**Kick-off: AC servo motor for robot and handling axes**

Builders of robots and handling machines need an AC servo motor with a holding brake and absolute position feedback. It drives one axis directly or through a gearbox, starts and stops all day, and often holds a load at standstill.

**Duty**
- 16 Nm lasting at standstill, 50 Nm for short peaks
- 3.3 kW at 3000 rpm; top speed 6000 rpm
- 1500 N radially at the middle of the shaft end; bearing life 20,000 h at a mean 1500 rpm
- Holds 18 Nm with the power off
- Position to 0.01° over 3000 turns, kept without power and with nothing to replace in service
- Factory air up to 40 °C, dust and splashes (IP64), no fan or coolant

**Must fit**
- Mounting with the spigot and hole circle of IEC 60072 FF165: flange 155 mm square, spigot 130 j6 and 3.5 mm high, four 11 mm holes on a 165 mm circle, M10 screws entered from the motor's side
- Plain shaft end 32 k6 x 58 mm with an M12 centre thread
- Customer's drive: 400 V mains, 600 V DC link, 24 V for brake and electronics
- Plugs: six-pole M23 for motor, earth and brake; sealed RJ45 for data and 24 V. The drive must also read the winding's temperature
- The fitter must be able to aim the power plug over at least 240°

**Limits**
- 300 mm behind the flange face
- 145 mm above the shaft axis on the plug side; elsewhere inside the flange's square
- 20 kg

**Business**
- 10,000 motors a year
- A mid-priced product: cost matters, but not before life and accuracy

We have what any motor maker has: machining and grinding, winding, presswork, plastics, electronics assembly and welding in house or nearby, and suppliers for castings, forgings, extrusions, sintered parts, rubber and catalogue components.

---

## What 16 Nm asks of the air gap

Torque is shear stress on the rotor's surface times area and radius. With a 90 mm bore and an 80 mm stack, 16 Nm needs 16 / (2π × 0.045² × 0.08) = 16 kPa, and 50 Nm needs 49 kPa. The first is reasonable for a magnet motor without a fan. That sets the active part.

The other load cases:

- **Shaft end:** with bearing centres 184.5 mm apart, 1500 N puts 1500 × 234.5 / 184.5 = 1.9 kN on the front bearing and 0.4 kN on the rear one.
- **Speed:** eight poles give 400 Hz at 6000 rpm, so iron loss matters.
- **Standstill:** most of the loss is in the copper, and leaves through the stack and flange.

## Fitting a stator between four mounting screws

The body is 150 mm across, with a relief behind each mounting hole for screw head and tool. At the reliefs the stator's yoke is only about 8 mm thick. It carries half a pole's flux, about 0.97 mWb (an estimate to be tested), so over the 74 mm of full-size sheets it runs at 0.97 / (0.074 × 8) = 1.6 T. This decides the housing.

| Choice | Taken | Rejected, and why |
|---|---|---|
| Outer wall | The stack itself, clamped between two shields | A 4 mm sleeve leaves 4 mm of yoke at the reliefs, which would need 3 T |
| Rotor | Surface magnets | A squirrel cage carries current at standstill; its heat leaves only through gap and shaft |
| Winding | 12 tooth coils | Coils spanning a pole link more flux, but their ends cross and need more room and insulation |
| Brake | Behind the stack | In front, its 43 mm would lengthen the winding's heat path to the flange |
| Locating bearing | Rear | From the front, a shaft 30 K hotter than the housing moves the armature 143 mm × 12 ppm × 30 = 0.05 mm, a sixth of the brake's gap |

Four M6 screws clamp the shields to the stack, with 12 mm of thread in aluminium. At 9 kN each, friction holds 4 × 9 kN × 0.1 × 70 mm = 250 Nm against the 50 Nm peak. Three millimetres at each end of the stack are round, ground to 136 mm true to the bore, and centre the shields. These end sheets have only 3.4 mm of yoke and carry little flux. I accept that on 12 sheets of 160.

## Turns for a 600 V link

Each coil has 30 turns of 1.3 mm wire, and four in series make a phase. At 3000 rpm, with a winding factor of 0.83, that gives 4.44 × 200 Hz × 120 × 1.93 mWb × 0.83 × √3 = 296 V between lines, against the 424 V that the link can supply. At 6000 rpm it would give 592 V, so the drive must weaken the field. At stall, 10.4 A through 0.36 ohm (0.54 hot) makes 3 × 10.4² × 0.54 = 175 W.

Film liners, moulded end insulators and slot wedges keep the wire off the iron. A moulded ring holds nine link bars and a star bar in separate channels, and a guard closes it.

## Keeping magnets on at 6000 rpm

Thirty-two magnets, 3.5 mm thick, sit between stamped ribs under a 0.3 mm glass band. Each 20 mm ring of eight pulls the band with 8 × 14 g × 42 mm × (628/s)² / 2π = 300 N, or 50 MPa. The rotor measures 88.6 mm over the band and leaves 0.7 mm of air. Four packs are staggered by 3.75°, a quarter of the 15° cogging period of 12 slots and 8 poles.

## A front bearing that floats, a rear one that locates

The front 6207 carries the larger load. It has 0.8 mm of float for 0.55 mm of tolerance and heat, and a wave spring loads it with 200 N. With a dynamic rating of 25.5 kN, 1.9 kN gives about 2400 million turns, or 26,600 h at 1500 rpm.

The 6205 stands between the brake and the encoder, so heat hardly moves their gaps. In the shaft, 75 Nm at the 35 mm journal gives 18 MPa, and 50 Nm at the 32 mm end 8 MPa of shear; even tripled for notches, both stay far below C45's fatigue limit, about 250 MPa.

The bought 22 Nm brake has a 0.3 mm gap, set by a shim. The bought encoder counts turns by gears, without a battery. Its taper sits in the shaft, and a 0.4 mm spring sheet stops its body from turning while giving way to misalignment.

## Leads, plugs and a cooler place for the board

Phase, brake and earth leads rise through a chimney in the rear shield to the swivelling M23 elbow. The guard's sleeve keeps them off the turning armature. Loops give slack for threading and swivelling.

The signal board hangs in its own shell on top. A gasket and four insulating washers hold the shell 1.2 mm off the warm shield.

## How the pieces are made

| Pieces | Material | Process and what it asks |
|---|---|---|
| Shields, encoder cover, module shell | Aluminium A380 | Die cast: walls of mostly 2 to 4.5 mm, draft, 0.6 mm stock on machined faces; one slide for the rear shield's top |
| Stator and rotor sheets | Electrical steel M400-50A, 0.5 mm | One progressive die, 1.6 million strokes a year; the rotor sheet drops out of the stator's bore |
| Rotor discs | Stainless 304 | Stamped; must not short the magnets |
| Shaft | Steel C45 | Turned, knurled, keyway milled, seats ground |
| End insulators, connection ring, lead guard | PPS-GF40 | Injection moulded, flat parting face |
| Coils | Copper | Enamelled wire, needle-wound on the teeth; a 3.2 mm lane stays free between two coils |
| Link and star bars | Copper | Stamped, tinned |
| Liners, label | PET | Die cut; liners folded hot |
| Wedges | Phenolic laminate | Sawn from bevelled strip |
| Torque support | Stainless spring steel 301 | Stamped |
| Module gasket | FKM | Die cut |
| Signal board | FR4 | Etched, reflowed |
| Magnets, bearings, brake, encoder, plugs, seals, screws | – | Bought |

## Building on the rotor, so no press crosses a bearing

Pressing on the brake hub takes roughly 18 kN cold (an estimate to be tested), more than the 6207's static rating. So the shaft stands on an anvil at every press.

1. Weld, grind, insulate, wind and impregnate the stator. Build, band, magnetise and balance the rotor.
2. Put the front shield over the shaft; press on the front bearing; fit spring, shim and circlip.
3. Turn over and lower the stator. Then press on the brake hub: its 100 mm armature can't pass the 90 mm bore.
4. Press on the rear shield with bearing and brake; tighten the tie screws; secure the rear bearing on the shaft with shim and circlip.
5. Fit the connector's foot, encoder and signal module. Wire the elbow at its open corner, close its lid, then plug in the encoder and close the cover.

For service, four screws free the encoder cover and four the signal module.

## Check against the brief

| Target | Verdict |
|---|---|
| 16 Nm at standstill in 40 °C air | To be tested: 175 W from the winding and 22 W from the released brake must leave without a fan |
| 50 Nm peak | Joint and shaft hold; to be tested: saturation, demagnetising, and the power connector, which is rated 30 A and carries 37 A for seconds; its maker must allow that, or a stronger M23 insert is needed |
| 3.3 kW at 3000 rpm | Missed as lasting duty: the encoder's temperature limits it to 9.4 Nm, 2.95 kW. Before release, the encoder must be replaced by one rated for the temperature it reaches at 10.5 Nm, which has yet to be measured; it may cost more. The model still has the encoder that sets this limit |
| 6000 rpm | To be tested; needs field weakening, and is close to the usual speed limit of a 6207 with contact seals. Open: if the drive trips there, 592 × √2 = 837 V reaches its 600 V link; the buyer must say what that withstands, or a voltage limiter is needed |
| 1500 N, 20,000 h | Met by calculation, 26,600 h; grease life to be tested |
| Hold 18 Nm | Met cold by the brake's rating, 22 Nm; not shown hot, when its magnet is weaker: at 0.11% less flux per kelvin, 87 K leave 22 × 0.904² = 18 Nm. To be tested hot; below 18 Nm, a stronger brake must go in |
| 0.01°, 3000 turns | Turns met, 4096; resolution is 16 bits (0.0055°), but accuracy is to be tested; if the encoder's catalogue error exceeds 0.01°, a finer one must be chosen |
| Mounting, shaft end | Met in size: spigot 130 × 3.5 mm, four 11 mm holes on 165 mm, shaft end 32 × 58 mm with M12; the fits j6 and k6 have yet to go on the drawings |
| Drive's supplies, both plugs, winding temperature | Plugs, 24 V brake and sensor are as asked; the board's circuit for data and temperature isn't in the model yet and must be designed |
| 300 mm behind the flange | Met, 266 mm |
| 145 mm above the axis | Met, 127.5 mm at the elbow; the other three sides stay inside the square |
| 240° of plug direction | Met, 270° |
| 20 kg | Met, 18 kg declared; the parts add up to about 17 kg: stator sheets 5.7, rotor with shaft 4.5, castings 2, brake 1.9, copper 1.1, the rest 1.5 |
| IP64 | To be tested; only the front bearing's own seals close the shaft |
| Mid-priced | Not costed |

Two more weak spots are mine. The leads have slack for the swivel but no clamp; one must be added before release. At a constant 3000 rpm under full radial load, the front bearing's life halves to about 13,000 h.

design.py (build123d, millimetres) builds the pieces and their assembly, and ends with product, the parts list, where each made piece names the folder of its shop programs. Its other words: bodies: what moves as one, the first standing still; joins: how the copies of a body hold; joints: a tree, each at 0 in the pose drawn; holds_by: the pair that keeps a setting, or hand, or load; cables: drawn only; order: each copy with the way it comes from, and how far; show: about six seconds of the product at work; stands: false if it is held, hung or bolted down; mounted: what a wall, door or bench holds; in_place: wound, tied or threaded where it sits; carries: the load of its use; yearly: how many are made in a year; spec: the ratings, loads, sizes and flows of such a product; drives: what moves each axis. Part 1 of 3:

FILE: design.py
"""AC servo motor, 155 mm flange, 16 Nm, with holding brake and absolute encoder.

The motor's own frame: z runs back along the shaft from the flange face, y is up, x is to the left seen from the shaft end.
"""
from functools import cache
from math import atan2, cos, degrees, radians, sin, sqrt, tan

from build123d import *


# ---- Die castings
STOCK = 0.6  # on faces that are machined
DRAFT_LONG, DRAFT_POT, DRAFT, DRAFT_BORE, DRAFT_RIB, DRAFT_PIN, DRAFT_SHORT, DRAFT_LIP = 1, 1.2, 1.5, 2, 2.5, 3, 3.5, 5
WALL, RIM, WEB, RIB, CAST_R = 4, 3.5, 4.5, 3, 1.5
LEAD_IN = 0.5

# ---- Threads: size -> pitch, tap drill, clearance hole
PITCH = {2.5: 0.45, 3: 0.5, 4: 0.7, 5: 0.8, 6: 1, 12: 1.75, 20: 1.5}
TAP_DRILL = {2.5: 2.05, 3: 2.5, 4: 3.3, 5: 4.2, 6: 5, 12: 10.2, 20: 18.5}
CLEARANCE = {2.5: 2.7, 3: 3.4, 4: 4.5, 5: 5.5, 6: 6.6}
DRILL_POINT = 140
CENTRE_M, BRAKE_M, ENCODER_M, COVER_M, EARTH_M, SUPPORT_M, PAD_M, BOARD_M = 12, 5, 5, 4, 4, 3, 3, 2.5
SEAT_PLAY, SEAT_GRIP = 0.02, 0.012  # H7 bores, k5 journals
RUNNING_PLAY = 0.03  # between the fixed and the turning part of a bought unit

# ---- Flange, IEC 60072 FF165
FLANGE, FLANGE_DIAGONAL, FLANGE_T, FLANGE_R = 155, 186, 12, 8
SPIGOT_D, SPIGOT_H = 130, 3.5
MOUNT_CIRCLE, MOUNT_D, MOUNT_MOUTH = 165, 11, 12.4
PLATE_T, FLANGE_RIM, POCKET_R, MOUNT_PAD_D = 5, 2.8, 2, 16.5  # the flange is cored from behind
RECESS_D, RECESS_DEPTH, RECESS_R = 121, 4, 3.5
HUB_D, HUB_END, HUB_LIP_D = 81, 33, 64
FRONT_RIBS, FRONT_RIB_END = 8, 26
AXIS_HEIGHT = FLANGE / 2

# ---- Body, relieved behind the mounting holes
BODY, RELIEF, RELIEF_R, CORNER_R = 150, 47, 11, 7.5
FRONT_L, STACK_L, REAR_L, COVER_L = 45, 80, 93, 48
STACK_END = FRONT_L + STACK_L
REAR_END = STACK_END + REAR_L
CORNER_A, CORNER_B = BODY / 2 - CORNER_R, RELIEF - CORNER_R
TIES = [(i * CORNER_A, j * CORNER_B) for i, j in ((1, 1), (-1, 1), (-1, -1), (1, -1))]
REGISTER_D, REGISTER_L, REGISTER_ROOM = 136, 3, 0.5  # the stack's round ends, which centre the shields
FRONT_JOINT, REAR_JOINT = FRONT_L + REGISTER_L, STACK_END - REGISTER_L
TIE_M, TIE_L, TIE_THREAD, TIE_DRILLED, TIE_BOSS_D, TIE_BOSS_END = 6, 120, 14, 17, 10.5, 21
# At each joint a spring pin, tight in stack and shield, clocks the shield and carries the protective earth across
EARTH_PIN, EARTH_PIN_D, EARTH_PIN_L, EARTH_PIN_GRIP, EARTH_PIN_BOSS_D = (43, 61), 3, 8, 0.08, 7
EARTH_PIN_DRILLED = EARTH_PIN_L / 2 + 0.2
TIE_SEAL_BORE, TIE_SEAL_D, TIE_SEAL_T = 6.7, 10, 1  # the tie screws' holes lead into the winding's room

# ---- Front bearing 6207, floating, with circlip, DIN 988 shim and wave spring
FRONT_BORE, FRONT_OD, FRONT_W, FRONT_INNER_D = 35, 72, 17, 46
SEAL_D, SEAL_T = 62, 1.5
CLIP_Z, CLIP_T, CLIP_GROOVE_D, GROOVE_PLAY = 6.5, 2.5, 75, 0.15
CLIP_INNER_D, CLIP_OFFSET, CLIP_LUG_D, CLIP_EYE_CIRCLE, CLIP_EYE_D = 66.4, 1.2, 62, 68, 3
CLIP_GAP, CLIP_EYE, CLIP_LUG, CLIP_PAD, CLIP_TURN = 13.5, 23.5, 35, 31, 8  # degrees
SHIM_BORE, SHIM_T, SHIM_PLAY = 56, 1, 0.2
WAVE_BORE, WAVE_OD, WAVE_T, WAVE_FREE, WAVE_ROOM, WAVES = 61, 71, 0.7, 3.8, 2.5, 4  # 150 N/mm, 200 N as fitted
WAVE_SUNK = 0.3  # it is drawn only this much higher than its room, not at its free height
SHIM_Z = CLIP_Z + CLIP_T
FRONT_BEARING_Z = SHIM_Z + SHIM_T + WAVE_ROOM
FRONT_SHOULDER = FRONT_BEARING_Z + FRONT_W
FRONT_FLOAT = 0.8  # takes up 0.25 of tolerance in the stack, 0.2 in shields and shaft, and 0.1 of heat
FRONT_SEAT_END = FRONT_SHOULDER + FRONT_FLOAT

# ---- Stator: 12 teeth, 8 poles
SHEET, CORE_STEEL = 0.5, "electrical steel M400-50A"  # to EN 10106, with a weldable C-5 insulating coat
END_SHEETS = round(REGISTER_L / SHEET)
BODY_SHEETS = round((REAR_JOINT - FRONT_JOINT) / SHEET)  # nominal: they are stacked to height under the press, to within half a sheet
SEAM_AT, SEAM_W, SEAM_DEPTH = 20, 4, 0.8  # grooves for the eight weld seams, each behind a tooth
TEETH, FIRST_TOOTH = 12, 105
TOOTH_ANGLE = 360 / TEETH
STATOR_BORE, TOOTH_W, TOOTH_FROM, SLOT_FLOOR, SLOT_MOUTH, SHOE_TIP, SLOT_R = 90, 14, 47.5, 64, 4, 46.6, 1
LINER_T, LINER_CUFF, LINER_LIP, LINER_R = 0.25, 2.5, 3.5, 0.6  # cuffs and lips are the creepage paths to the iron
LINER_PLAY, WEDGE_TO = 0.02, 48.6  # the resin fills the play
LINED = LINER_PLAY + LINER_T
INSULATOR_OD, INSULATOR_H, INSULATOR_WALL, DRAFT_PLASTIC = 133, 16, 1.7, 0.6
WIRE, WIRE_ENAMELLED = 1.3, 1.4  # enamel of grade 2, at its upper limit; 0.36 ohm a phase when cold
WIRE_PITCH, FIRST_LANE, LAYER_TURNS = 1.42, 49.2, (9, 9, 8, 4)  # a straight lane of 3.2 stays free between two coils, for a winding needle of 2.4
COIL_LEAD, LEAD_R = 19, 3
START_JOG, END_JOG = (-2, 3), (6, 9)  # how far each lead steps along its tooth, and how far behind the stack
COIL_CHEEK, CHEEK_W = 47.6, 13.8  # the face that keeps the end turns out of the bore
SENSOR_D, SENSOR_L = 3.4, 16  # over its two sleeves; it lies in the slot between two coils of the star point

# ---- Connection ring on the coils' ends, and the guard that closes it
PHASES = 3
RING_BORE, RING_OD, RING_FLOOR, RING_H, RING_LIP, RING_PLAY = 89, 131.6, 1.2, 4.2, 2, 0.1
BAR_W, BAR_T, BAR_HOLE, CHANNEL_W, FUNNEL, TERMINAL_CHANNEL = 3.6, 0.8, 1.5, 4.1, (1.8, 2.8), 0.3
TERMINAL_D, TERMINAL_H, TERMINAL_OFFSET = 3.2, 9, 3.6
GUARD_BORE, GUARD_WALL, GUARD_L, GUARD_COLLAR_H, GUARD_HOLE = 102, 1.5, 23.5, 10, 3.7
RING_Z = STACK_END + INSULATOR_H
BAR_Z, GUARD_Z = RING_Z + RING_FLOOR, RING_Z + RING_H

# ---- Rotor
POLES, MAGNET_RINGS, MAGNET_T, MAGNET_ARC, STAGGER = 8, 4, 3.5, 36, 3.75
PACK_L = STACK_L / MAGNET_RINGS  # one bonded pack of sheets under each ring of magnets
PACK_SHEETS = round(PACK_L / SHEET)
PACK_TURN = 2 * 360 / POLES + STAGGER
MAGNET_L = PACK_L - 0.2
MAGNET_RIB_W, MAGNET_RIB_H = 6.2, 1
INDEX_D, INDEX_CIRCLE = 3, 52  # one rod through a different hole of each pack sets the stagger
DISC_D, DISC_T = 87, 2
COLLAR_Z = STACK_END + DISC_T
CORE_D, CORE_BORE, CORE_GRIP, LIGHTENING_D, LIGHTENING_CIRCLE = 81, 43, 0.04, 13, 60
BAND_T = 0.3
PUTTY_D, PUTTY_H, PUTTY_RADIUS = 7, 3, 36

# ---- Rear shield, measured from the stack's end
REAR_FLANGE_T, REAR_DIAGONAL, REAR_CORNER_R, REAR_EDGE_R = 6, 141, 12, 3
REAR_PARTING = -REGISTER_L - STOCK
REAR_BORE, REAR_OD, REAR_W, REAR_INNER_D = 25, 52, 15, 33.6  # bearing 6205, locating
BRAKE_SEAT, REAR_SEAT, REAR_HUB_D, REAR_LIP_D = 69, 73, 60, 46
REAR_CLIP_T, REAR_GROOVE_D, REAR_CLIP = 2, 55, (48, 42, 47.5, 2.5)  # DIN 472: bore, lugs, eye circle, eye
SHAFT_CLIP_T, SHAFT_GROOVE_D, SHAFT_GROOVE_W, SHAFT_CLIP = 1.2, 23.9, 1.3, (28.7, 32.7, 28.5, 2)  # DIN 471: outside, lugs, eye circle, eye
END_SHIM_T, OUTER_SHIM_BORE, INNER_SHIM_D = 0.3, 42, 35  # DIN 988, picked in steps of 0.1 to take the end play out of each ring
REAR_SEAL_D, REAR_SEAL_SUNK = 44, 0.3
REAR_RIB_ANGLES, REAR_RIB_FROM, BRAKE_CORES_MEET = (0, 45, 135, 180, 225, 270, 315), 75, 80
PILOT_D, PILOT_BORE, PILOT_H = 104, 95, 7
ORING_BORE, ORING_CORD, ORING_GROOVE_W, ORING_Z = 100, 2.5, 3.2, 3.4
POST_D, POST_RADIUS, POST_THREAD, POST_DRILLED, EARTH_ANGLE = 8.5, 39, 8.5, 10, 112
PASSAGE_D, PASSAGE_RADIUS, PASSAGE_ANGLE = 11, 40, 76
GROMMET_BORE, GROMMET_D, GROMMET_LIP = 8.6, 12, 1
POWER_X, POWER_Z, POWER_PAD, POWER_BOSS, CHIMNEY_D = -11.5, 31, 87, 28.5, 21
MODULE_Z, MODULE_PAD, WELL_FLOOR, WELL_FOOT = 70, 81, 62, 52
WELL_HOLE, WELL_WALL = 8, 3.8  # the well's floor is closed but for a grommet under the encoder's plug and the sensor's
PAD_THREAD, PAD_DRILLED = 8.5, 10.5

# ---- Holding brake
BRAKE_D, BRAKE_L, BRAKE_BORE, BRAKE_GAP, BRAKE_CIRCLE, BRAKE_BOSS_D, BRAKE_THREAD = 100, 30, 44, 0.3, 80, 10, 8
BRAKE_POTTING, BRAKE_COIL, BRAKE_MAGNET = (62, 88, 0.5, 17), (64, 86, 1.5, 16), (62, 88, 17, 20)  # bore, outside, from, to
BRAKE_OUTLET_X, BRAKE_OUTLET_Z, BRAKE_OUTLET_D, BRAKE_OUTLET_BORE = 6, 11, 8, 6
BRAKE_PILOT, BRAKE_PLAY = 4, 0.04  # steps on the shield's ribs, bored to centre its rim
ARMATURE_BORE, ARMATURE_T, LEAF_T = 54, 6, 0.5
BRAKE_HUB_BORE, BRAKE_HUB_D, BRAKE_HUB_L, BRAKE_FLANGE_D, BRAKE_FLANGE_T, BRAKE_GRIP = 30, 42, 28, 78, 6.2, 0.03
KEY_W, KEY_H, KEY_L, KEY_DEPTH = 8, 7, 20, 4  # DIN 6885 A
BRAKE_Z = STACK_END + BRAKE_SEAT - BRAKE_L
ARMATURE_Z = BRAKE_Z - BRAKE_GAP - ARMATURE_T
BRAKE_HUB_Z = ARMATURE_Z - LEAF_T - BRAKE_FLANGE_T
BRAKE_SHIM_T = 0.5  # DIN 988, picked in steps of 0.1 to set the brake's gap
BRAKE_SHOULDER = BRAKE_HUB_Z - BRAKE_SHIM_T
KEY_Z = BRAKE_HUB_Z + BRAKE_HUB_L / 2

# ---- Shaft: end to DIN 748, centre hole DIN 332 M12
END_D, END_L, END_CHAMFER = 32, 58, 1.5
CENTRE_MOUTH, CENTRE_D, CENTRE_DEPTH, CENTRE_THREAD, CENTRE_DRILLED = 18, 13, 9.5, 28, 34
NECK_D, COLLAR_D, COLLAR_L, WAIST_D, SPACER_D, SHAFT_END = 42, 48, 4, 38, 29.6, 222
TAPER_D, TAPER_L, TAPER, TAPER_DRILL, TAPER_THREAD, TAPER_DRILLED = 9.25, 10, 0.1, 7.5, 22, 25  # encoder cone 1:10
TAPER_SUNK = 2  # behind a 60 degree centre, which keeps the tailstock off it
TAPER_Z = SHAFT_END - TAPER_SUNK
REAR_BEARING_Z = STACK_END + REAR_SEAT
REAR_SHIM_Z = REAR_BEARING_Z + REAR_W
REAR_CLIP_Z = REAR_SHIM_Z + END_SHIM_T

# ---- Encoder, its torque support and its cover
ENCODER_D, ENCODER_L, ENCODER_SHAFT_D, ENCODER_SCREW_RADIUS, ENCODER_SCREW_SEAT = 58, 30, 14, 21, 26
ENCODER_NECK_D, ENCODER_NECK_L, ENCODER_CAP_D, ENCODER_CAP_L, ENCODER_THREAD, ENCODER_BORE, ENCODER_COUNTERBORE = 52, 6, 56, 8, 7, 5.3, 9.2
ENCODER_SOCKET = Rot(0, 0, PASSAGE_ANGLE) * Plane.YZ.offset(ENCODER_D / 2 - 5).location * Pos(0, ENCODER_L - 4.5, 0)
SUPPORT_T, SUPPORT_BORE, SUPPORT_L, SUPPORT_W = 0.4, 18, 68, 52
SUPPORT_LEAF, SUPPORT_PAD, SUPPORT_ARM, SUPPORT_HUB, SUPPORT_R = 1.2, 9, 5, 29, 0.8
SUPPORT_Z = REAR_END + PILOT_H
STANDOFF_D, STANDOFF_T = 6, 1  # keep the support off the encoder, so that all of it can flex
ENCODER_Z = SUPPORT_Z + SUPPORT_T + STANDOFF_T
COVER_D, COVER_WALL, COVER_R, COVER_PLAY = 110, 3, 7, 0.1
COVER_CIRCLE, EAR_D, EAR_T, COVER_THREAD, COVER_DRILLED = 123, 10, 8, 9.5, 11.5
COVER_LEAD = 1.5  # eases the O-ring in at 20 degrees
PRY_W, PRY_REACH, PRY_GAP = 12, 6, 1.5  # two lugs with room for a screwdriver's blade under them
LABEL = (56, 32, 0.2)

# ---- Signal module: its outlet stands left of centre
OUTLET_X, OUTLET_Y, OUTLET_D, OUTLET_H = 20, -3, 28, 39
MODULE_L, MODULE_W, MODULE_H, MODULE_WALL, MODULE_R, MODULE_CORNER = 84, 40, 12, 2.5, 3.5, 7.8
MODULE_SCREWS = [(i * (MODULE_L / 2 - MODULE_R), j * (MODULE_W / 2 - MODULE_R)) for i, j in ((1, 1), (-1, 1), (-1, -1), (1, -1))]
SOCKET_M, SOCKET_H, SOCKET_FACE, SOCKET_WALL, SOCKET_D, SOCKET_L, SOCKET_THREAD = 20, 25, 18.5, 5, 25, 18, 7
SOCKET_COLLAR, SOCKET_HOOD = 4, (20, 17, 4)
FACE_CORD, FACE_GROOVE_W, FACE_GROOVE = 1.5, 1.9, 1.2  # O-rings under socket and power connector
JACK, JACK_MOUTH, JACK_LATCH, JACK_DEPTH = (14, 13.6, 2.5), (11.9, 7), (6.2, 4), 14
GASKET_T, GASKET_SET = 1.5, 1.2  # free and squeezed
GASKET_NOTCH, GASKET_LIP, MODULE_WASHER = 6.1, 0.3, (3.2, 5)  # four insulating washers set the squeeze and keep the shell off the hot shield
BOARD_L, BOARD_W, BOARD_T, BOARD_R, BOARD_SEAT = 65, 32, 1.6, 2, 2
BOARD_SCREWS, BOARD_BOSS_D, BOARD_THREAD, BOARD_DRILLED = [(-28.5, 12), (28.5, 12), (-4, -12)], 5.5, 5.5, 7
HEADERS = {"Link": (6, 20, 0), "Encoder": (10, 10, 11.5), "Sensor": (2, 16, -11.5)}  # JST GH: poles, x and y on the board
HEADER_PITCH, HEADER_W, HEADER_H, HEADER_WALL, HEADER_PLUG_H = 1.25, 4.2, 4.2, 0.6, 5.7
BARB, BARB_FROM, BARB_TO = 0.4, 1.2, 2.6

# ---- Earth lug
LUG_D, LUG_HOLE, LUG_W, LUG_T, LUG_L, LUG_BARREL, LUG_BARREL_L = 8, 4.3, 3, 0.8, 13, 3.6, 7
LOCK_D, LOCK_T = 9, 0.5

# ---- Power connector, M23 angled and swivelling
FOOT, FOOT_T, FOOT_R, FOOT_HOLES, FOOT_SEAL, NECK_OD, NECK_H, SKIRT_Z = 28, 3, 3, 22.6, 22, 23, 9, 5
ELBOW_D, ELBOW_BORE, ELBOW_AXIS, SPINE_W, SPINE_H, SWIVEL = 26, 19, 25.5, 9, 15, 21
SWIVEL_RANGE = 270  # from straight back, by the right and the front, to the left
ELBOW_L, SPINE_L, SPINE_BEVEL, BARREL_L, PLUG_THREAD_D, PLUG_END = 28, 26, 6, 36, 23, 48
LID_Z, LID_SEAM = 11, 0.3  # a lid closes the elbow's corner, through which the wired insert goes in
CAP_D, CAP_L, CAP_WALL, CAP_RIBS, CAP_GRIP = 25.6, 10, 1.5, 30, 0.4
PIN_D, PIN_CIRCLE, PIN_FROM, PIN_TO, INSERT_FROM, INSERT_TO = 2, 10, 20, 45, 22, 36
CONTACTS = ("U", "V", "PE", "Brake +", "Brake -", "W")  # M23 power insert 5 + PE: 1, 2, earth, 4, 5, 6
PE_LEADS = 2  # earth makes first and breaks last

# ---- Leads, over their insulation
PHASE_COLOURS = {"U": "black", "V": "blue", "W": "red"}
PHASE_D, BRAKE_LEAD_D, SENSOR_LEAD_D, SIGNAL_D, RIBBON_T = 2.3, 1.5, 3.2, 3.2, 0.9
LEAD_HEIGHT = 59
# Loops outside the guard, which pay out for threading the rear shield, wiring the insert and swivelling the elbow
PHASE_LOOP_Z, PHASE_LOOP_STEP, BRAKE_LOOP_Z, EARTH_LOOP = 182, 3, 197, (-32, 46, 203)
# Loops that let the module be lifted off its pad, and the board out of the module, to reach the plugs
SENSOR_LOOP, ENCODER_LOOP = [(14, 60, 157), (40, 46, 157)], (21, 20)
RIBBON_LOOP = [(-7, SOCKET_H), (-7, 33), (6, 33), (6, 14), (0, 14)]


# ---- Shared sketches and features
def slope(length, angle):
    return length * tan(radians(angle))


def turned(point, angle):
    """The point (x, y, ...) turned about the origin."""
    x, y, *rest = point
    c, s = cos(radians(angle)), sin(radians(angle))
    return (x * c - y * s, x * s + y * c, *rest)


def on_circle(diameter, count, start=0):
    return [turned((diameter / 2, 0), start + 360 * k / count) for k in range(count)]


def four_sided(eighth):
    """All corners of an outline, from those between the x axis and the diagonal."""
    quarter = eighth + [(y, x, r) for x, y, r in reversed(eighth) if x != y]
    return [turned(corner, 90 * k) for k in range(4) for corner in quarter]


def outline(corners, plane=Plane.XY):
    """A sketch through corners (x, y) or (x, y, radius)."""
    with BuildSketch(plane) as sketch:
        Polygon(*[corner[:2] for corner in corners], align=None)
        for x, y, radius in (corner for corner in corners if len(corner) == 3):
            fillet(sketch.vertices().sort_by_distance((x, y, 0))[0], radius)
    return sketch.sketch


def profile(corners):
    """A half section (radius, z) to revolve about z."""
    return outline(corners, Plane.XZ)


def band(bore, outside, start, end):
    return profile([(bore / 2, start), (outside / 2, start), (outside / 2, end), (bore / 2, end)])


def ring(bore, outside, start, end):
    with BuildPart() as part:
        revolve(band(bore, outside, start, end), Axis.Z)
    return part.part


def octagon(flats, diagonal, radius):
    return four_sided([(flats / 2, diagonal / sqrt(2) - flats / 2, radius)])


def body_corners(grow=0):
    return four_sided([(BODY / 2 + grow, RELIEF + grow, CORNER_R + grow), (RELIEF + grow, RELIEF + grow, RELIEF_R - grow)])


def drafted(sketch, length, angle, end_radius=0):
    """A prism that narrows away from its sketch, with its far edge rounded."""
    face = sketch.faces()[0]
    way = Axis(face.center(), face.normal_at() * length)
    with BuildPart() as prism:
        extrude(sketch, amount=length)
        draft(prism.faces().sort_by(way)[1:-1], Plane(way.position, z_dir=way.direction), angle)
        if end_radius:
            fillet(prism.faces().sort_by(way)[-1].edges(), end_radius)
    return prism.part


def boss(diameter, length, angle=DRAFT_BORE):
    """A cone of that diameter at z = 0 that widens toward z = length; a negative angle makes a core pin."""
    with BuildPart() as cone:
        revolve(profile([(0, 0), (diameter / 2, 0), (diameter / 2 + slope(abs(length), angle), length), (0, length)]), Axis.Z)
    return cone.part


def rib(inner, outer, top, length):
    """A radial rib along x, with a round crest at z = top and its root length further on."""
    root = RIB / 2 + slope(abs(length), DRAFT_RIB)
    with BuildPart() as part:
        extrude(outline([(-RIB / 2, top, 1), (RIB / 2, top, 1), (root, top + length), (-root, top + length)], Plane.YZ.offset(inner)), amount=outer - inner)
    return part.part


def point_length(diameter):
    return slope(diameter / 2, 90 - DRILL_POINT / 2)


def tapped_hole(size, thread, drilled):
    """A blind tapped hole below z = 0."""
    core = TAP_DRILL[size]
    with BuildPart() as hole:
        revolve(profile([(0, 0), (size / 2, 0), (size / 2, -thread), (core / 2, -thread), (core / 2, -drilled), (0, -drilled - point_length(core))]), Axis.Z)
    return hole.part


def bends(corners):
    """Where each bend of a way through (corner, radius) starts and ends, with the direction there."""
    found = []
    for (before, _), (at, radius), (after, _) in zip(corners, corners[1:], corners[2:]):
        into, out = (at - before).normalized(), (after - at).normalized()
        leg = slope(radius, into.get_angle(out) / 2)
        found.append((at - into * leg, into, at + out * leg, out))
    return found


def on_top(x, height, z):
    """A level plane above the axis; its y points forward."""
    return Plane((x, height, z), x_dir=(1, 0, 0), z_dir=(0, 1, 0))


def rounded_box(length, width, radius):
    return [(i * length / 2, j * width / 2, radius) for i, j in ((1, 1), (-1, 1), (-1, -1), (1, -1))]


def module_room(wall, corner=MODULE_CORNER):
    """The inside of the signal module, which passes round its four screws."""
    x, y, bx, by = MODULE_L / 2 - wall, MODULE_W / 2 - wall, MODULE_L / 2 - corner, MODULE_W / 2 - corner
    quarter = [(x, by, 0.4 * (corner - wall)), (bx, by, 0.5 * (corner - wall)), (bx, y, 0.4 * (corner - wall))]
    half = quarter + [(-a, b, r) for a, b, r in reversed(quarter)]
    return half + [(-a, -b, r) for a, b, r in half]


def module_cross(beyond, notch):
    """The module's outline, grown and with its four corners left out."""
    x, y, bx, by = MODULE_L / 2 + beyond, MODULE_W / 2 + beyond, MODULE_L / 2 - notch, MODULE_W / 2 - notch
    half = [(x, by), (bx, by), (bx, y), (-bx, y), (-bx, by), (-x, by)]
    return half + [(-a, -b) for a, b in half]


MOUNTS = on_circle(MOUNT_CIRCLE, 4, 45)
BRAKE_SCREWS = on_circle(BRAKE_CIRCLE, 4, 45)
COVER_SCREWS = on_circle(COVER_CIRCLE, 4, 45)
SUPPORT_POSTS = on_circle(2 * POST_RADIUS, 2)
ENCODER_SCREWS = on_circle(2 * ENCODER_SCREW_RADIUS, 2, 90)
FOOT_SCREWS = on_circle(FOOT_HOLES * sqrt(2), 4, 45)
LIGHTENING_HOLES = on_circle(LIGHTENING_CIRCLE, POLES)
GASKET_OUTSIDE = [(x, y, GASKET_T) for x, y in module_cross(GASKET_LIP, GASKET_NOTCH)]
GASKET_INSIDE = module_room(RIM, MODULE_CORNER + GASKET_LIP)
PACK_ANGLES = [k * PACK_TURN - (MAGNET_RINGS - 1) * STAGGER / 2 for k in range(MAGNET_RINGS)]
INDEX_HOLES = [turned((INDEX_CIRCLE / 2, 0), 180 / POLES - angle) for angle in PACK_ANGLES]
COIL_ANGLES = [FIRST_TOOTH - k * TOOTH_ANGLE for k in range(TEETH)]  # from the star point to the phase leads
WELL_HOLES = [(x, MODULE_Z + y) for _, x, y in (HEADERS["Encoder"], HEADERS["Sensor"])]
PINS = dict(zip(CONTACTS, on_circle(PIN_CIRCLE, len(CONTACTS), 150)))
EARTH_POST = turned((POST_RADIUS, 0), EARTH_ANGLE)
PASSAGE = turned((PASSAGE_RADIUS, 0), PASSAGE_ANGLE)


# ---- Castings
@cache
def front_casting():
    """The front shield as it leaves the die."""
    end, floor = FRONT_JOINT + STOCK, RECESS_DEPTH + WEB
    nose, rim, hub, seat = -SPIGOT_H - STOCK, RECESS_D / 2, HUB_D / 2, FRONT_OD / 2 - STOCK / 2
    with BuildPart() as casting:
        extrude(outline(octagon(FLANGE, FLANGE_DIAGONAL, FLANGE_R), Plane.XY.offset(-STOCK)), amount=FLANGE_T + STOCK, taper=DRAFT)
        far, cut, radius = octagon(FLANGE - 2 * FLANGE_RIM, FLANGE_DIAGONAL - 2 * FLANGE_RIM, FLANGE_R - FLANGE_RIM)[0]
        pocket = [(RELIEF, RELIEF, POCKET_R), (far, RELIEF, POCKET_R), (far, cut, radius), (cut, far, radius), (RELIEF, far, POCKET_R)]
        with PolarLocations(0, len(MOUNTS)):
            add(drafted(outline(pocket, Plane.XY.offset(FLANGE_T)), PLATE_T - FLANGE_T, DRAFT_SHORT, 1), mode=Mode.SUBTRACT)
        extrude(outline(body_corners(slope(FRONT_JOINT - PLATE_T, DRAFT_LONG)), Plane.XY.offset(PLATE_T)), amount=end - PLATE_T, taper=DRAFT_LONG)
        # Pads for the mounting screws' heads
        pad = both_sides([((MOUNT_CIRCLE - MOUNT_PAD_D) / 2, -MOUNT_PAD_D / 2, MOUNT_PAD_D / 2 - 0.5), ((FLANGE_DIAGONAL - FLANGE_RIM) / 2, -MOUNT_PAD_D / 2)])
        with PolarLocations(0, len(MOUNTS), 45):
            add(drafted(outline(pad, Plane.XY.offset(FLANGE_T)), PLATE_T - FLANGE_T, -DRAFT_SHORT))
        # Room for the end turns, with the bearing hub, its ribs, and bosses for tie screws and earth pin
        add(drafted(outline(body_corners(-RIM), Plane.XY.offset(end)), WEB - end, DRAFT, CAST_R), mode=Mode.SUBTRACT)
        root = hub + slope(HUB_END - floor, DRAFT_BORE)
        revolve(profile([(0, 0), (rim + 3 * WEB, 0), (rim + WALL / 2, floor, WEB), (root, floor, CAST_R), (hub, HUB_END, CAST_R), (0, HUB_END)]), Axis.Z)
        for start, reach in ((0, BODY / 2 - RIM / 2), (45, REAR_DIAGONAL / 2 - RIM / 2)):
            with PolarLocations(0, FRONT_RIBS // 2, start):
                add(rib(hub - 1, reach, FRONT_RIB_END, RECESS_DEPTH - 1 - FRONT_RIB_END))
        with Locations(*[(x, y, TIE_BOSS_END) for x, y in TIES]):
            add(boss(TIE_BOSS_D, RECESS_DEPTH - TIE_BOSS_END, DRAFT_RIB))
        with Locations((*EARTH_PIN, end)):
            add(boss(EARTH_PIN_BOSS_D, RECESS_DEPTH - end, DRAFT))
        # Spigot, and the raw recess between it and the hub
        with Locations((0, 0, nose)):
            add(boss(SPIGOT_D + 2 * STOCK, SPIGOT_H, DRAFT_SHORT))
        revolve(profile([(0, nose), (rim, nose), (rim - slope(RECESS_DEPTH - nose, DRAFT_SHORT), RECESS_DEPTH, RECESS_R),
                         (hub + slope(RECESS_DEPTH + STOCK, DRAFT_LIP), RECESS_DEPTH, 1), (hub, -STOCK), (0, -STOCK)]), Axis.Z, mode=Mode.SUBTRACT)
        # Cored bearing seat, mounting holes and leads for the tie screws
        lip = FRONT_SEAT_END - STOCK
        revolve(profile([(0, -STOCK), (seat, -STOCK), (seat - slope(FRONT_SEAT_END, DRAFT_BORE), lip, 1), (HUB_LIP_D / 2, lip),
                         (HUB_LIP_D / 2 + slope(HUB_END - lip, DRAFT_LIP), HUB_END), (0, HUB_END)]), Axis.Z, mode=Mode.SUBTRACT)
        with Locations(*[(x, y, -STOCK) for x, y in MOUNTS]):
            add(boss(MOUNT_D - STOCK, FLANGE_T + STOCK, -DRAFT_PIN), mode=Mode.SUBTRACT)
        with Locations(*[(x, y, TIE_BOSS_END) for x, y in TIES]):
            add(boss(TAP_DRILL[TIE_M] - STOCK, -TIE_DRILLED, -DRAFT_RIB), mode=Mode.SUBTRACT)
    return casting.part


def make_front_shield():
    spigot, seat, beyond = SPIGOT_D / 2, (FRONT_OD + SEAT_PLAY) / 2, FLANGE_DIAGONAL
    with BuildPart() as shield:
        add(front_casting())
        # Flange face, spigot, hub face and bearing seat, turned in one chucking
        revolve(profile([(0, -2 * SPIGOT_H), (beyond, -2 * SPIGOT_H), (beyond, 0), (spigot, 0), (spigot, LEAD_IN - SPIGOT_H), (spigot - LEAD_IN, -SPIGOT_H),
                         (HUB_D / 2 + 5, -SPIGOT_H), (HUB_D / 2 + 5, 0), (seat + 0.3, 0), (seat, 0.3), (seat, FRONT_SEAT_END), (0, FRONT_SEAT_END)]), Axis.Z, mode=Mode.SUBTRACT)
        revolve(band(0, CLIP_GROOVE_D, CLIP_Z, SHIM_Z + GROOVE_PLAY), Axis.Z, mode=Mode.SUBTRACT)
        # Joint face with its register, threads and pin hole
        split(bisect_by=Plane.XY.offset(FRONT_JOINT), keep=Keep.BOTTOM)
        revolve(register(REGISTER_D + SEAT_PLAY, FRONT_JOINT, FRONT_L - REGISTER_ROOM), Axis.Z, mode=Mode.SUBTRACT)
        with Locations(*[(x, y, TIE_BOSS_END) for x, y in TIES]):
            add(tapped_hole(TIE_M, TIE_THREAD, TIE_DRILLED), mode=Mode.SUBTRACT)
        with Locations((*EARTH_PIN, FRONT_JOINT)):
            add(pin_hole(), mode=Mode.SUBTRACT)
        with Locations(*[Plane((x, y, 0), z_dir=(0, 0, -1)) for x, y in MOUNTS]):
            CounterSinkHole(MOUNT_D / 2, MOUNT_MOUTH / 2, FLANGE_T, 90)
    return shield.part


def register(diameter, mouth, floor):
    """The half section of a centring bore with its lead-in."""
    radius, lead = diameter / 2, LEAD_IN if floor > mouth else -LEAD_IN
    return profile([(0, mouth), (radius + LEAD_IN, mouth), (radius, mouth + lead), (radius, floor), (0, floor)])


def pin_hole():
    radius = EARTH_PIN_D / 2
    with BuildPart() as hole:
        revolve(profile([(0, 0), (radius, 0), (radius, -EARTH_PIN_DRILLED), (0, -EARTH_PIN_DRILLED - point_length(EARTH_PIN_D))]), Axis.Z)
    return hole.part


@cache
def rear_pot(inset, angle, end, radius):
    """The rear shield's eight-sided body, or what lies inset within it."""
    corners = octagon(BODY - 0.6 - 2 * inset, REAR_DIAGONAL - 2 * inset, REAR_CORNER_R - inset)
    return drafted(outline(corners, Plane.XY.offset(REAR_PARTING)), end - REAR_PARTING, angle, radius)


def pot_side(z):
    """How far the rear shield's flat sides lie from the axis there."""
    return (BODY - 0.6) / 2 - slope(z - REAR_PARTING, DRAFT_LONG)


def tower(length, width, x, z, pad):
    """A boss that rises from inside the rear shield to a pad of that size."""
    height = pad + STOCK - WELL_FOOT
    grow = slope(height, DRAFT)
    return drafted(outline(rounded_box(length + 2 * grow, width + 2 * grow, MODULE_R + grow), on_top(x, WELL_FOOT, z)), height, DRAFT)


def module_well():
    with BuildPart() as well:
        add(drafted(outline(module_room(RIM), on_top(0, MODULE_PAD + STOCK, MODULE_Z)), WELL_FLOOR - MODULE_PAD - STOCK, DRAFT_RIB))
        add(rear_pot(0, DRAFT_LONG, REAR_L + STOCK, REAR_EDGE_R), mode=Mode.SUBTRACT)
    return well.part


def brake_step(reach, root):
    """The outer end of a rib along x, raised past the brake's rim."""
    top = BRAKE_SEAT - BRAKE_PILOT
    corners = both_sides([((BRAKE_D - STOCK) / 2, -RIB / 2, 0.5), (reach, -RIB / 2)])
    return drafted(outline(corners, Plane.XY.offset(top)), root - top, -DRAFT_RIB)


@cache
def rear_casting():
    """The rear shield as it leaves the die; a slide forms its top."""
    end, floor, nose, crest = REAR_L + STOCK, REAR_L - WEB, BRAKE_SEAT - STOCK, REAR_L + PILOT_H + STOCK
    hub, seat, lip = REAR_HUB_D / 2, REAR_OD / 2 - STOCK / 2, REAR_SEAT + STOCK
    with BuildPart() as casting:
        extrude(outline(body_corners(), Plane.XY.offset(REAR_PARTING)), amount=REAR_FLANGE_T + STOCK, taper=DRAFT)
        back = REAR_FLANGE_T - REGISTER_L
        lean = [(WELL_FOOT, back), (BODY / 2, back - slope(BODY / 2 - WELL_FOOT, DRAFT_BORE)), (BODY / 2, back)]
        extrude(outline(lean, Plane.YZ), amount=BODY / 2, both=True, mode=Mode.SUBTRACT)
        add(rear_pot(0, DRAFT_LONG, end, REAR_EDGE_R))
        # Chimney for the power connector and well for the signal module
        add(tower(POWER_BOSS, POWER_BOSS, POWER_X, POWER_Z, POWER_PAD))
        add(tower(MODULE_L, MODULE_W, 0, MODULE_Z, MODULE_PAD))
        add(module_well(), mode=Mode.SUBTRACT)
        add(rear_pot(RIM, DRAFT_POT, floor, CAST_R), mode=Mode.SUBTRACT)
        with Locations(on_top(POWER_X, POWER_PAD + STOCK, POWER_Z)):
            add(boss(CHIMNEY_D, WELL_FLOOR - POWER_PAD, -DRAFT_RIB), mode=Mode.SUBTRACT)
        with Locations(*[on_top(x, pot_side(z) + STOCK, z) for x, z in WELL_HOLES]):
            add(boss(WELL_HOLE + STOCK / 2, -WELL_WALL - 2 * STOCK, -DRAFT_LIP), mode=Mode.SUBTRACT)
        # Bearing hub, ribs with a step round the brake, and bosses for the brake and the cover
        root = hub + slope(floor - nose, DRAFT_RIB)
        revolve(profile([(0, nose), (hub, nose), (root, floor, CAST_R), (root + 2, floor), (root + 2, REAR_L), (0, REAR_L)]), Axis.Z)
        for angle in REAR_RIB_ANGLES:
            reach = (REAR_DIAGONAL if angle % 90 else BODY) / 2 - WALL
            add(rib(hub - 1, reach, REAR_RIB_FROM, floor + 1 - REAR_RIB_FROM), rotation=(0, 0, angle))
            add(brake_step(reach + 1, floor + 1), rotation=(0, 0, angle))
        with Locations(*[(x, y, nose) for x, y in BRAKE_SCREWS]):
            add(boss(BRAKE_BOSS_D, floor + 1 - nose, DRAFT_RIB))
        with Locations(*[(x, y, REAR_RIB_FROM + 3) for x, y in COVER_SCREWS]):
            add(boss(POST_D, floor - REAR_RIB_FROM - 2, DRAFT_PIN))
        # Pilot for the cover, with the encoder's and the earth's posts inside it
        with Locations((0, 0, crest)):
            add(boss(PILOT_D + 2 * STOCK, -PILOT_H))
        bore = PILOT_BORE / 2
        revolve(profile([(0, crest), (bore, crest), (bore - slope(PILOT_H + STOCK, DRAFT_SHORT), REAR_L, 1), (0, REAR_L)]), Axis.Z, mode=Mode.SUBTRACT)
        with Locations(*[(x, y, crest) for x, y in (*SUPPORT_POSTS, EARTH_POST)]):
            add(boss(POST_D, REAR_L - crest, DRAFT_SHORT))
        # Cored bearing seat, cable passage and leads for the screws
        revolve(profile([(0, REAR_L), (seat, REAR_L), (seat - slope(REAR_L - lip, 2.2), lip, 1), (REAR_LIP_D / 2, lip),
                         (REAR_LIP_D / 2 + slope(lip - nose, DRAFT_LIP), nose), (0, nose)]), Axis.Z, mode=Mode.SUBTRACT)
        with Locations((*PASSAGE, REAR_L + 1)):
            add(boss(PASSAGE_D, -WEB - 2, -DRAFT_LIP), mode=Mode.SUBTRACT)
        with Locations(*[(x, y, nose) for x, y in BRAKE_SCREWS]):
            add(boss(CLEARANCE[BRAKE_M] - STOCK, BRAKE_CORES_MEET - nose, -DRAFT_PIN), mode=Mode.SUBTRACT)
        with Locations(*[(x, y, REAR_L) for x, y in BRAKE_SCREWS]):
            add(boss(CLEARANCE[BRAKE_M] - STOCK, BRAKE_CORES_MEET + 2 - REAR_L, -DRAFT_PIN), mode=Mode.SUBTRACT)
        with Locations(*[(x, y, end) for x, y in COVER_SCREWS], (*EARTH_POST, crest)):
            add(boss(TAP_DRILL[COVER_M] - STOCK / 2, -POST_THREAD, -DRAFT_PIN), mode=Mode.SUBTRACT)
    return casting.part


def make_rear_shield():
    pilot, seat, crest, beyond = PILOT_D / 2, (REAR_OD + SEAT_PLAY) / 2, REAR_L + PILOT_H, BODY
    with BuildPart() as shield:
        add(rear_casting())
        # Joint face, register and the brake's seat, turned in one chucking
        split(bisect_by=Plane.XY.offset(-REGISTER_L), keep=Keep.TOP)
        revolve(register(REGISTER_D + SEAT_PLAY, -REGISTER_L, REGISTER_ROOM), Axis.Z, mode=Mode.SUBTRACT)
        revolve(register(BRAKE_D + BRAKE_PLAY, BRAKE_SEAT - BRAKE_PILOT, BRAKE_SEAT), Axis.Z, mode=Mode.SUBTRACT)
        # Cover face, pilot and bearing seat, turned in one chucking
        revolve(profile([(0, crest + 2), (beyond, crest + 2), (beyond, REAR_L), (pilot, REAR_L), (pilot, crest - LEAD_IN), (pilot - LEAD_IN, crest), (seat + LEAD_IN, crest),
                         (seat + LEAD_IN, REAR_L), (seat, REAR_L - LEAD_IN), (seat, REAR_SEAT), (0, REAR_SEAT)]), Axis.Z, mode=Mode.SUBTRACT)
        clip = REAR_CLIP_Z - STACK_END
        revolve(band(0, REAR_GROOVE_D, clip - GROOVE_PLAY, clip + REAR_CLIP_T), Axis.Z, mode=Mode.SUBTRACT)
        revolve(band(ORING_BORE, COVER_D, REAR_L + ORING_Z - ORING_GROOVE_W / 2, REAR_L + ORING_Z + ORING_GROOVE_W / 2), Axis.Z, mode=Mode.SUBTRACT)
        with Locations(*TIES):
            Hole(CLEARANCE[TIE_M] / 2, REAR_FLANGE_T)
        with Locations(Plane((*EARTH_PIN, -REGISTER_L), z_dir=(0, 0, -1))):
            add(pin_hole(), mode=Mode.SUBTRACT)
        with Locations(*[(x, y, REAR_L) for x, y in BRAKE_SCREWS]):
            Hole(CLEARANCE[BRAKE_M] / 2, REAR_L - BRAKE_SEAT)
        with Locations(*[(x, y, REAR_L) for x, y in COVER_SCREWS]):
            add(tapped_hole(COVER_M, COVER_THREAD, COVER_DRILLED), mode=Mode.SUBTRACT)
        with Locations(*[(x, y, crest) for x, y in SUPPORT_POSTS]):
            add(tapped_hole(SUPPORT_M, POST_THREAD, POST_DRILLED), mode=Mode.SUBTRACT)
        with Locations((*EARTH_POST, crest)):
            add(tapped_hole(EARTH_M, POST_THREAD, POST_DRILLED), mode=Mode.SUBTRACT)
        # The two pads on top
        for pad, size, screws in ((on_top(POWER_X, POWER_PAD, POWER_Z), (POWER_BOSS, POWER_BOSS), FOOT_SCREWS), (on_top(0, MODULE_PAD, MODULE_Z), (MODULE_L, MODULE_W), MODULE_SCREWS)):
            with BuildSketch(pad):
                Rectangle(size[0] + 2, size[1] + 2)
            extrude(amount=2 * STOCK, mode=Mode.SUBTRACT)
            with Locations(pad), Locations(*screws):
                add(tapped_hole(PAD_M, PAD_THREAD, PAD_DRILLED), mode=Mode.SUBTRACT)
    return shield.part


@cache
def cover_casting():
    outer, inner, roof = COVER_D / 2, PILOT_D / 2 - STOCK / 2, COVER_L - COVER_WALL
    with BuildPart() as casting:
        revolve(profile([(0, -STOCK), (outer, -STOCK), (outer - slope(COVER_L, DRAFT), COVER_L, COVER_R), (0, COVER_L)]), Axis.Z)
        with BuildSketch(Plane.XY.offset(-STOCK)):
            with PolarLocations(COVER_CIRCLE / 2 - EAR_D, len(COVER_SCREWS), 45):
                SlotCenterToCenter(2 * EAR_D, EAR_D)
            with PolarLocations(outer, 2):
                RectangleRounded(2 * PRY_REACH, PRY_W, CAST_R)
        extrude(amount=EAR_T + STOCK, taper=DRAFT_BORE)
        revolve(profile([(0, -STOCK), (inner, -STOCK), (inner - slope(roof, DRAFT), roof, COVER_R - COVER_WALL), (0, roof)]), Axis.Z, mode=Mode.SUBTRACT)
        with Locations(*[(x, y, -STOCK) for x, y in COVER_SCREWS]):
            add(boss(CLEARANCE[COVER_M] - STOCK, EAR_T + STOCK, -DRAFT_SHORT), mode=Mode.SUBTRACT)
    return casting.part


def make_encoder_cover():
    seat = (PILOT_D + COVER_PLAY) / 2
    with BuildPart() as cover:
        add(cover_casting())
        split(bisect_by=Plane.XY, keep=Keep.TOP)
        revolve(profile([(0, 0), (seat + slope(COVER_LEAD, 20), 0), (seat, COVER_LEAD), (seat, PILOT_H + 1), (0, PILOT_H + 1)]), Axis.Z, mode=Mode.SUBTRACT)
        with Locations(*COVER_SCREWS):
            Hole(CLEARANCE[COVER_M] / 2, EAR_T)
        with PolarLocations(COVER_D / 2, 2):
            Box(PRY_REACH, PRY_W, PRY_GAP, align=(Align.MIN, Align.CENTER, Align.MIN), mode=Mode.SUBTRACT)
    return cover.part


def outlet_sketch(radius, back, z):
    """The signal outlet from above: round in front, flat behind."""
    left, right, front = OUTLET_X - radius, OUTLET_X + radius, OUTLET_Y + radius
    return outline([(left, -back, 2.5), (right, -back, 2.5), (right, front, radius - 1), (left, front, radius - 1)], Plane.XY.offset(z))


@cache
def module_casting():
    roof, foot = MODULE_H - MODULE_WALL, MODULE_H - 2
    with BuildPart() as casting:
        add(drafted(outline(rounded_box(MODULE_L, MODULE_W, MODULE_R), Plane.XY.offset(-STOCK)), MODULE_H + STOCK, DRAFT, 0.6))
        add(drafted(outlet_sketch(OUTLET_D / 2, SOCKET_FACE + 1, foot), OUTLET_H - foot, DRAFT_LONG, 1))
        add(drafted(outline(module_room(MODULE_WALL), Plane.XY.offset(-STOCK)), roof + STOCK, DRAFT_PIN, 1), mode=Mode.SUBTRACT)
        add(drafted(outlet_sketch(OUTLET_D / 2 - 2, SOCKET_FACE - SOCKET_WALL, roof), OUTLET_H - MODULE_WALL - roof, DRAFT_BORE, 1), mode=Mode.SUBTRACT)
        with Locations(*[(x, y, BOARD_SEAT) for x, y in BOARD_SCREWS]):
            add(boss(BOARD_BOSS_D, foot - BOARD_SEAT, DRAFT_SHORT))
    return casting.part


def make_module_shell():
    with BuildPart() as shell:
        add(module_casting())
        split(bisect_by=Plane.XY, keep=Keep.TOP)
        with Locations(*MODULE_SCREWS):
            Hole(CLEARANCE[PAD_M] / 2, MODULE_H)
        with Locations(*[Plane((x, y, BOARD_SEAT), z_dir=(0, 0, -1)) for x, y in BOARD_SCREWS]):
            add(tapped_hole(BOARD_M, BOARD_THREAD, BOARD_DRILLED), mode=Mode.SUBTRACT)
        # Spot face and thread for the signal socket
        with BuildSketch(SOCKET_PLANE):
            Circle(SOCKET_D / 2 + 0.5)
        extrude(amount=WALL, mode=Mode.SUBTRACT)
        with Locations(SOCKET_PLANE):
            Hole(SOCKET_M / 2, 2 * SOCKET_WALL)
    return shell.part


SOCKET_PLANE = Plane((OUTLET_X, -SOCKET_FACE, SOCKET_H), x_dir=(1, 0, 0), z_dir=(0, -1, 0))

# ---- Shaft and rotor
def shaft_front():
    """(radius, z) from the drive end up to the collar."""
    end, journal, neck, seat = END_D / 2, (FRONT_BORE + SEAT_GRIP) / 2, NECK_D / 2, (CORE_BORE + CORE_GRIP) / 2
    return [(end - END_CHAMFER, -END_L), (end, END_CHAMFER - END_L), (end, 0), (journal - LEAD_IN, 0), (journal, LEAD_IN), (journal, FRONT_SHOULDER),
            (neck, FRONT_SHOULDER), (neck, FRONT_L - DISC_T - 3), (seat, FRONT_L - DISC_T - 1), (seat, COLLAR_Z), (COLLAR_D / 2, COLLAR_Z)]


def shaft_rear():
    """(radius, z) from the encoder end up to the collar."""
    journal, spacer, seat, hub_end = (REAR_BORE + SEAT_GRIP) / 2, SPACER_D / 2, (BRAKE_HUB_BORE + BRAKE_GRIP) / 2, BRAKE_HUB_Z + BRAKE_HUB_L
    return [(journal - 1, SHAFT_END), (journal, SHAFT_END - 1), (journal, REAR_BEARING_Z), (spacer, REAR_BEARING_Z), (spacer, hub_end + 1), (seat, hub_end),
            (seat, BRAKE_SHOULDER), (WAIST_D / 2, BRAKE_SHOULDER), (WAIST_D / 2, COLLAR_Z + COLLAR_L), (COLLAR_D / 2, COLLAR_Z + COLLAR_L)]


KEY_PLANE = Plane((0, BRAKE_HUB_BORE / 2 - KEY_DEPTH, KEY_Z), x_dir=(0, 0, 1), z_dir=(0, 1, 0))


def make_shaft():
    cone = slope((CENTRE_MOUTH - CENTRE_D) / 2, 60)
    with BuildPart() as shaft:
        revolve(profile([(0, -END_L), *shaft_front(), *reversed(shaft_rear()), (0, SHAFT_END)]), Axis.Z)
        with Locations(Plane((0, 0, -END_L), z_dir=(0, 0, -1))):
            add(tapped_hole(CENTRE_M, CENTRE_THREAD, CENTRE_DRILLED), mode=Mode.SUBTRACT)
        revolve(profile([(0, -END_L), (CENTRE_MOUTH / 2, -END_L), (CENTRE_D / 2, cone - END_L), (CENTRE_D / 2, CENTRE_DEPTH - END_L), (0, CENTRE_DEPTH - END_L)]), Axis.Z, mode=Mode.SUBTRACT)
        # Centre, cone and thread for the encoder, circlip groove, keyway for the brake hub
        with Locations((0, 0, SHAFT_END)):
            add(tapped_hole(ENCODER_M, TAPER_THREAD, TAPER_DRILLED), mode=Mode.SUBTRACT)
        floor = TAPER_Z - TAPER_L
        revolve(profile([(0, SHAFT_END), (TAPER_D / 2 + slope(TAPER_SUNK, 30), SHAFT_END), (TAPER_D / 2, TAPER_Z), ((TAPER_D - TAPER * TAPER_L) / 2, floor), (TAPER_DRILL / 2, floor),
                         (0, floor - point_length(TAPER_DRILL))]), Axis.Z, mode=Mode.SUBTRACT)
        revolve(band(SHAFT_GROOVE_D, SPACER_D, REAR_CLIP_Z + SHAFT_CLIP_T - SHAFT_GROOVE_W, REAR_CLIP_Z + SHAFT_CLIP_T), Axis.Z, mode=Mode.SUBTRACT)
        with BuildSketch(KEY_PLANE):
            SlotOverall(KEY_L, KEY_W)
        extrude(amount=KEY_H, mode=Mode.SUBTRACT)
    return shaft.part


def core_corners():
    """Round seats for the magnets, with a rib between each two."""
    radius, half, pole = CORE_D / 2, MAGNET_RIB_W / 2, 180 / POLES
    arc = MAGNET_ARC / 2 - 1
    root = (radius - half * sin(radians(pole - arc))) / cos(radians(pole - arc))
    rib_side = [(root, -half), (radius + MAGNET_RIB_H, -half, SHEET / 2)]
    corners = [(radius / cos(radians(arc)), 0, radius), *[turned(corner, pole) for corner in both_sides(rib_side)]]
    return [turned(corner, 2 * pole * k) for k in range(POLES) for corner in corners]


def make_rotor_lamination():
    with BuildPart() as sheet:
        with BuildSketch():
            add(outline(core_corners()))
            Circle(CORE_BORE / 2, mode=Mode.SUBTRACT)
            with Locations(*LIGHTENING_HOLES):
                Circle(LIGHTENING_D / 2, mode=Mode.SUBTRACT)
            with Locations(*INDEX_HOLES):
                Circle(INDEX_D / 2, mode=Mode.SUBTRACT)
        extrude(amount=SHEET)
    return sheet.part


def make_rotor_disc():
    """Closes the core at each end and stops the magnets; it is not magnetic."""
    return ring(CORE_BORE, DISC_D, 0, DISC_T)


def make_magnet():
    with BuildPart() as magnet:
        revolve(band(CORE_D, CORE_D + 2 * MAGNET_T, 0, MAGNET_L), Axis.Z, MAGNET_ARC)
    return magnet.part


def make_rotor_band():
    return ring(CORE_D + 2 * MAGNET_T, CORE_D + 2 * (MAGNET_T + BAND_T), 0, STACK_L)


def make_balancing_putty():
    with BuildPart() as putty:
        revolve(profile([(0, 0), (PUTTY_D / 2, 0), (PUTTY_D / 2, PUTTY_H, PUTTY_H - 0.5), (0, PUTTY_H)]), Axis.Z)
    return putty.part


# ---- Stator
def beside_tooth(along, across):
    """A point measured on a tooth, seen from the slot beside it, whose middle is the x axis."""
    return turned((along, across), -TOOTH_ANGLE / 2)


def both_sides(half):
    return [*half, *[(x, -y, *r) for x, y, *r in reversed(half)]]


def floor_corner(inset):
    """Where a tooth's flank meets the slot's floor."""
    x = SLOT_FLOOR - inset
    return (x, (TOOTH_W / 2 + inset) / cos(radians(TOOTH_ANGLE / 2)) - slope(x, TOOTH_ANGLE / 2), SLOT_R - inset)


def slot_corners():
    half = [(STATOR_BORE / 2 - 2, -SLOT_MOUTH / 2), (SHOE_TIP, -SLOT_MOUTH / 2), beside_tooth(TOOTH_FROM, TOOTH_W / 2), floor_corner(0)]
    return both_sides(half)


def stator_corners():
    """The body's outline with the grooves for the weld seams."""
    side, radius = BODY / 2, SHEET
    groove = both_sides([(side, -SEAM_W / 2, radius), (side - SEAM_DEPTH, SEAM_DEPTH - SEAM_W / 2, radius)])
    return four_sided([(x, y + SEAM_AT, r) for x, y, r in groove] + body_corners()[:2])


def bore_and_slots():
    slot = outline(slot_corners())
    with BuildSketch() as opening:
        Circle(STATOR_BORE / 2)
        with PolarLocations(0, TEETH):
            add(slot)
    return opening.sketch


def make_stator_lamination():
    with BuildPart() as sheet:
        with BuildSketch():
            add(outline(stator_corners()))
            add(bore_and_slots(), mode=Mode.SUBTRACT)
            with Locations(*TIES):
                Circle(CLEARANCE[TIE_M] / 2, mode=Mode.SUBTRACT)
            with Locations(EARTH_PIN):
                Circle(EARTH_PIN_D / 2, mode=Mode.SUBTRACT)
        extrude(amount=SHEET)
    return sheet.part


def make_end_lamination():
    with BuildPart() as sheet:
        with BuildSketch():
            Circle(REGISTER_D / 2)
            add(bore_and_slots(), mode=Mode.SUBTRACT)
        extrude(amount=SHEET)
    return sheet.part


def saddle(inset, start, end):
    """The half-round that a coil's end turns lie on, or what lies inset within it."""
    radius, rise = TOOTH_W / 2 - inset, LINER_CUFF + LINED
    with BuildPart() as part:
        with BuildSketch(Plane.YZ.offset(start)):
            SlotCenterToCenter(2 * rise, 2 * radius, rotation=90)
            split(bisect_by=Plane.ZX)
        extrude(amount=end - start)
    return part.part


def tooth_cap():
    """The part of an end insulator that covers one tooth: the saddle and the inner cheek."""
    with BuildPart() as cap:
        add(saddle(0, COIL_CHEEK - 1, INSULATOR_OD / 2 - 1))
        with BuildSketch():
            with Locations((COIL_CHEEK - INSULATOR_WALL / 2, 0)):
                RectangleRounded(INSULATOR_WALL, CHEEK_W, 0.5)
        extrude(amount=INSULATOR_H, taper=DRAFT_PLASTIC)
    return cap.part


def saddle_hollow():
    with BuildPart() as hollow:
        add(saddle(INSULATOR_WALL, COIL_CHEEK + 0.2, INSULATOR_OD / 2 - INSULATOR_WALL - 0.4))
        draft(hollow.faces().filter_by(Axis.X), Plane.XY, DRAFT)
    return hollow.part


def make_end_insulator():
    outer, inner, lean = INSULATOR_OD / 2, INSULATOR_OD / 2 - INSULATOR_WALL, slope(INSULATOR_H, DRAFT_PLASTIC)
    with BuildPart() as insulator:
        revolve(profile([(inner, 0), (outer, 0), (outer - lean, INSULATOR_H), (inner + lean, INSULATOR_H)]), Axis.Z)
        with PolarLocations(0, TEETH, FIRST_TOOTH):
            add(tooth_cap())
            add(saddle_hollow(), mode=Mode.SUBTRACT)
    return insulator.part


def liner_line(inset):
    """A face of the slot liner, that far from the iron."""
    root = Vector(beside_tooth(TOOTH_FROM, TOOTH_W / 2))
    flank, shoe = Vector(beside_tooth(1, 0)), (Vector(SHOE_TIP, -SLOT_MOUTH / 2) - root).normalized()
    fold = root + (flank + shoe) * inset / flank.cross(shoe).Z
    lip = root + shoe * LINER_LIP + shoe.rotate(Axis.Z, -90) * inset
    return both_sides([(lip.X, lip.Y), (fold.X, fold.Y, LINER_R - inset), floor_corner(inset)])


def make_slot_liner():
    with BuildPart() as liner:
        extrude(outline(liner_line(LINER_PLAY) + liner_line(LINED)[::-1]), amount=STACK_L + 2 * LINER_CUFF)
    return liner.part


def wedge_corners():
    """It lies on the liner's lips."""
    lip, fold = liner_line(LINED)[:2]
    edge = beside_tooth(WEDGE_TO, TOOTH_W / 2 + LINED)
    (heel, *_), = bends([(Vector(lip), 0), (Vector(fold[:2]), fold[2]), (Vector(edge), 0)])
    return both_sides([lip, (heel.X, heel.Y), edge])


def make_slot_wedge():
    with BuildPart() as wedge:
        extrude(outline(wedge_corners()), amount=STACK_L)
    return wedge.part


def coil_runs():
    """Where the wire runs through the slots beside a tooth that lies along x. It changes lane in front and climbs a layer behind."""
    def run(side):
        return Vector(FIRST_LANE + lane * WIRE_PITCH, side * (TOOTH_W / 2 + LINED + WIRE_ENAMELLED / 2 + layer * WIRE_PITCH))

    lane, runs = 0, []
    for layer, turns in enumerate(LAYER_TURNS):
        for _ in range(turns):
            runs.append(run(1))
            lane += -1 if layer % 2 else 1
            runs.append(run(-1))
    return runs


COIL_START, COIL_END = coil_runs()[0] + (START_JOG[0], 0), coil_runs()[-1] + (END_JOG[0], 0)


def jog_bend(step):
    """The chord of either bend by which a lead steps aside."""
    return Vector(step / 2, 0, sqrt(LEAD_R ** 2 - (LEAD_R - abs(step) / 2) ** 2))


def coil_lead(run, step, z):
    foot, chord = run + (0, 0, STACK_L + z), jog_bend(step)
    with BuildLine() as lead:
        Line(run + (0, 0, -LINER_CUFF), foot)
        bend = TangentArc(foot, foot + chord, tangent=(0, 0, 1))
        TangentArc(foot + chord, foot + chord * 2, tangent=bend % 1)
        Line(foot + chord * 2, run + (step, 0, STACK_L + COIL_LEAD))
    return lead.line


def make_coil():
    """Drawn over the enamel. Its first lead steps inward past the outer layers, its last outward to the rim of the connection ring."""
    runs = coil_runs()
    leads = [coil_lead(runs[0], *START_JOG), coil_lead(runs[-1], *END_JOG)]
    front, back = Vector(0, 0, -LINER_CUFF), Vector(0, 0, STACK_L + LINER_CUFF)
    with BuildPart() as coil:
        with BuildLine() as way:
            add(leads)
            for k, (run, following) in enumerate(zip(runs, runs[1:])):
                end = back if k % 2 else front
                TangentArc(run + end, following + end, tangent=end.normalized())
            for run in runs[1:-1]:
                Line(run + front, run + back)
        with BuildSketch(Plane(way.wire() @ 0)):
            Circle(WIRE_ENAMELLED / 2)
        sweep(path=way.wire())
    return coil.part


def sensor_place():
    """On the middle of the slot between the first two coils, against the first one's last turn."""
    x, y, _ = turned(coil_runs()[-1], TOOTH_ANGLE / 2)
    return turned((x - sqrt(((SENSOR_D + WIRE_ENAMELLED) / 2) ** 2 - y * y), 0), FIRST_TOOTH - TOOTH_ANGLE / 2)


def make_temperature_sensor():
    with BuildPart() as sensor:
        revolve(profile([(0, -SENSOR_L), (SENSOR_D / 2, -SENSOR_L, 1), (SENSOR_D / 2, 0), (0, 0)]), Axis.Z)
    return sensor.part


# ---- The winding's connections
def coil_tips(tip, angles):
    return [turned((tip.X, tip.Y), angle) for angle in angles]
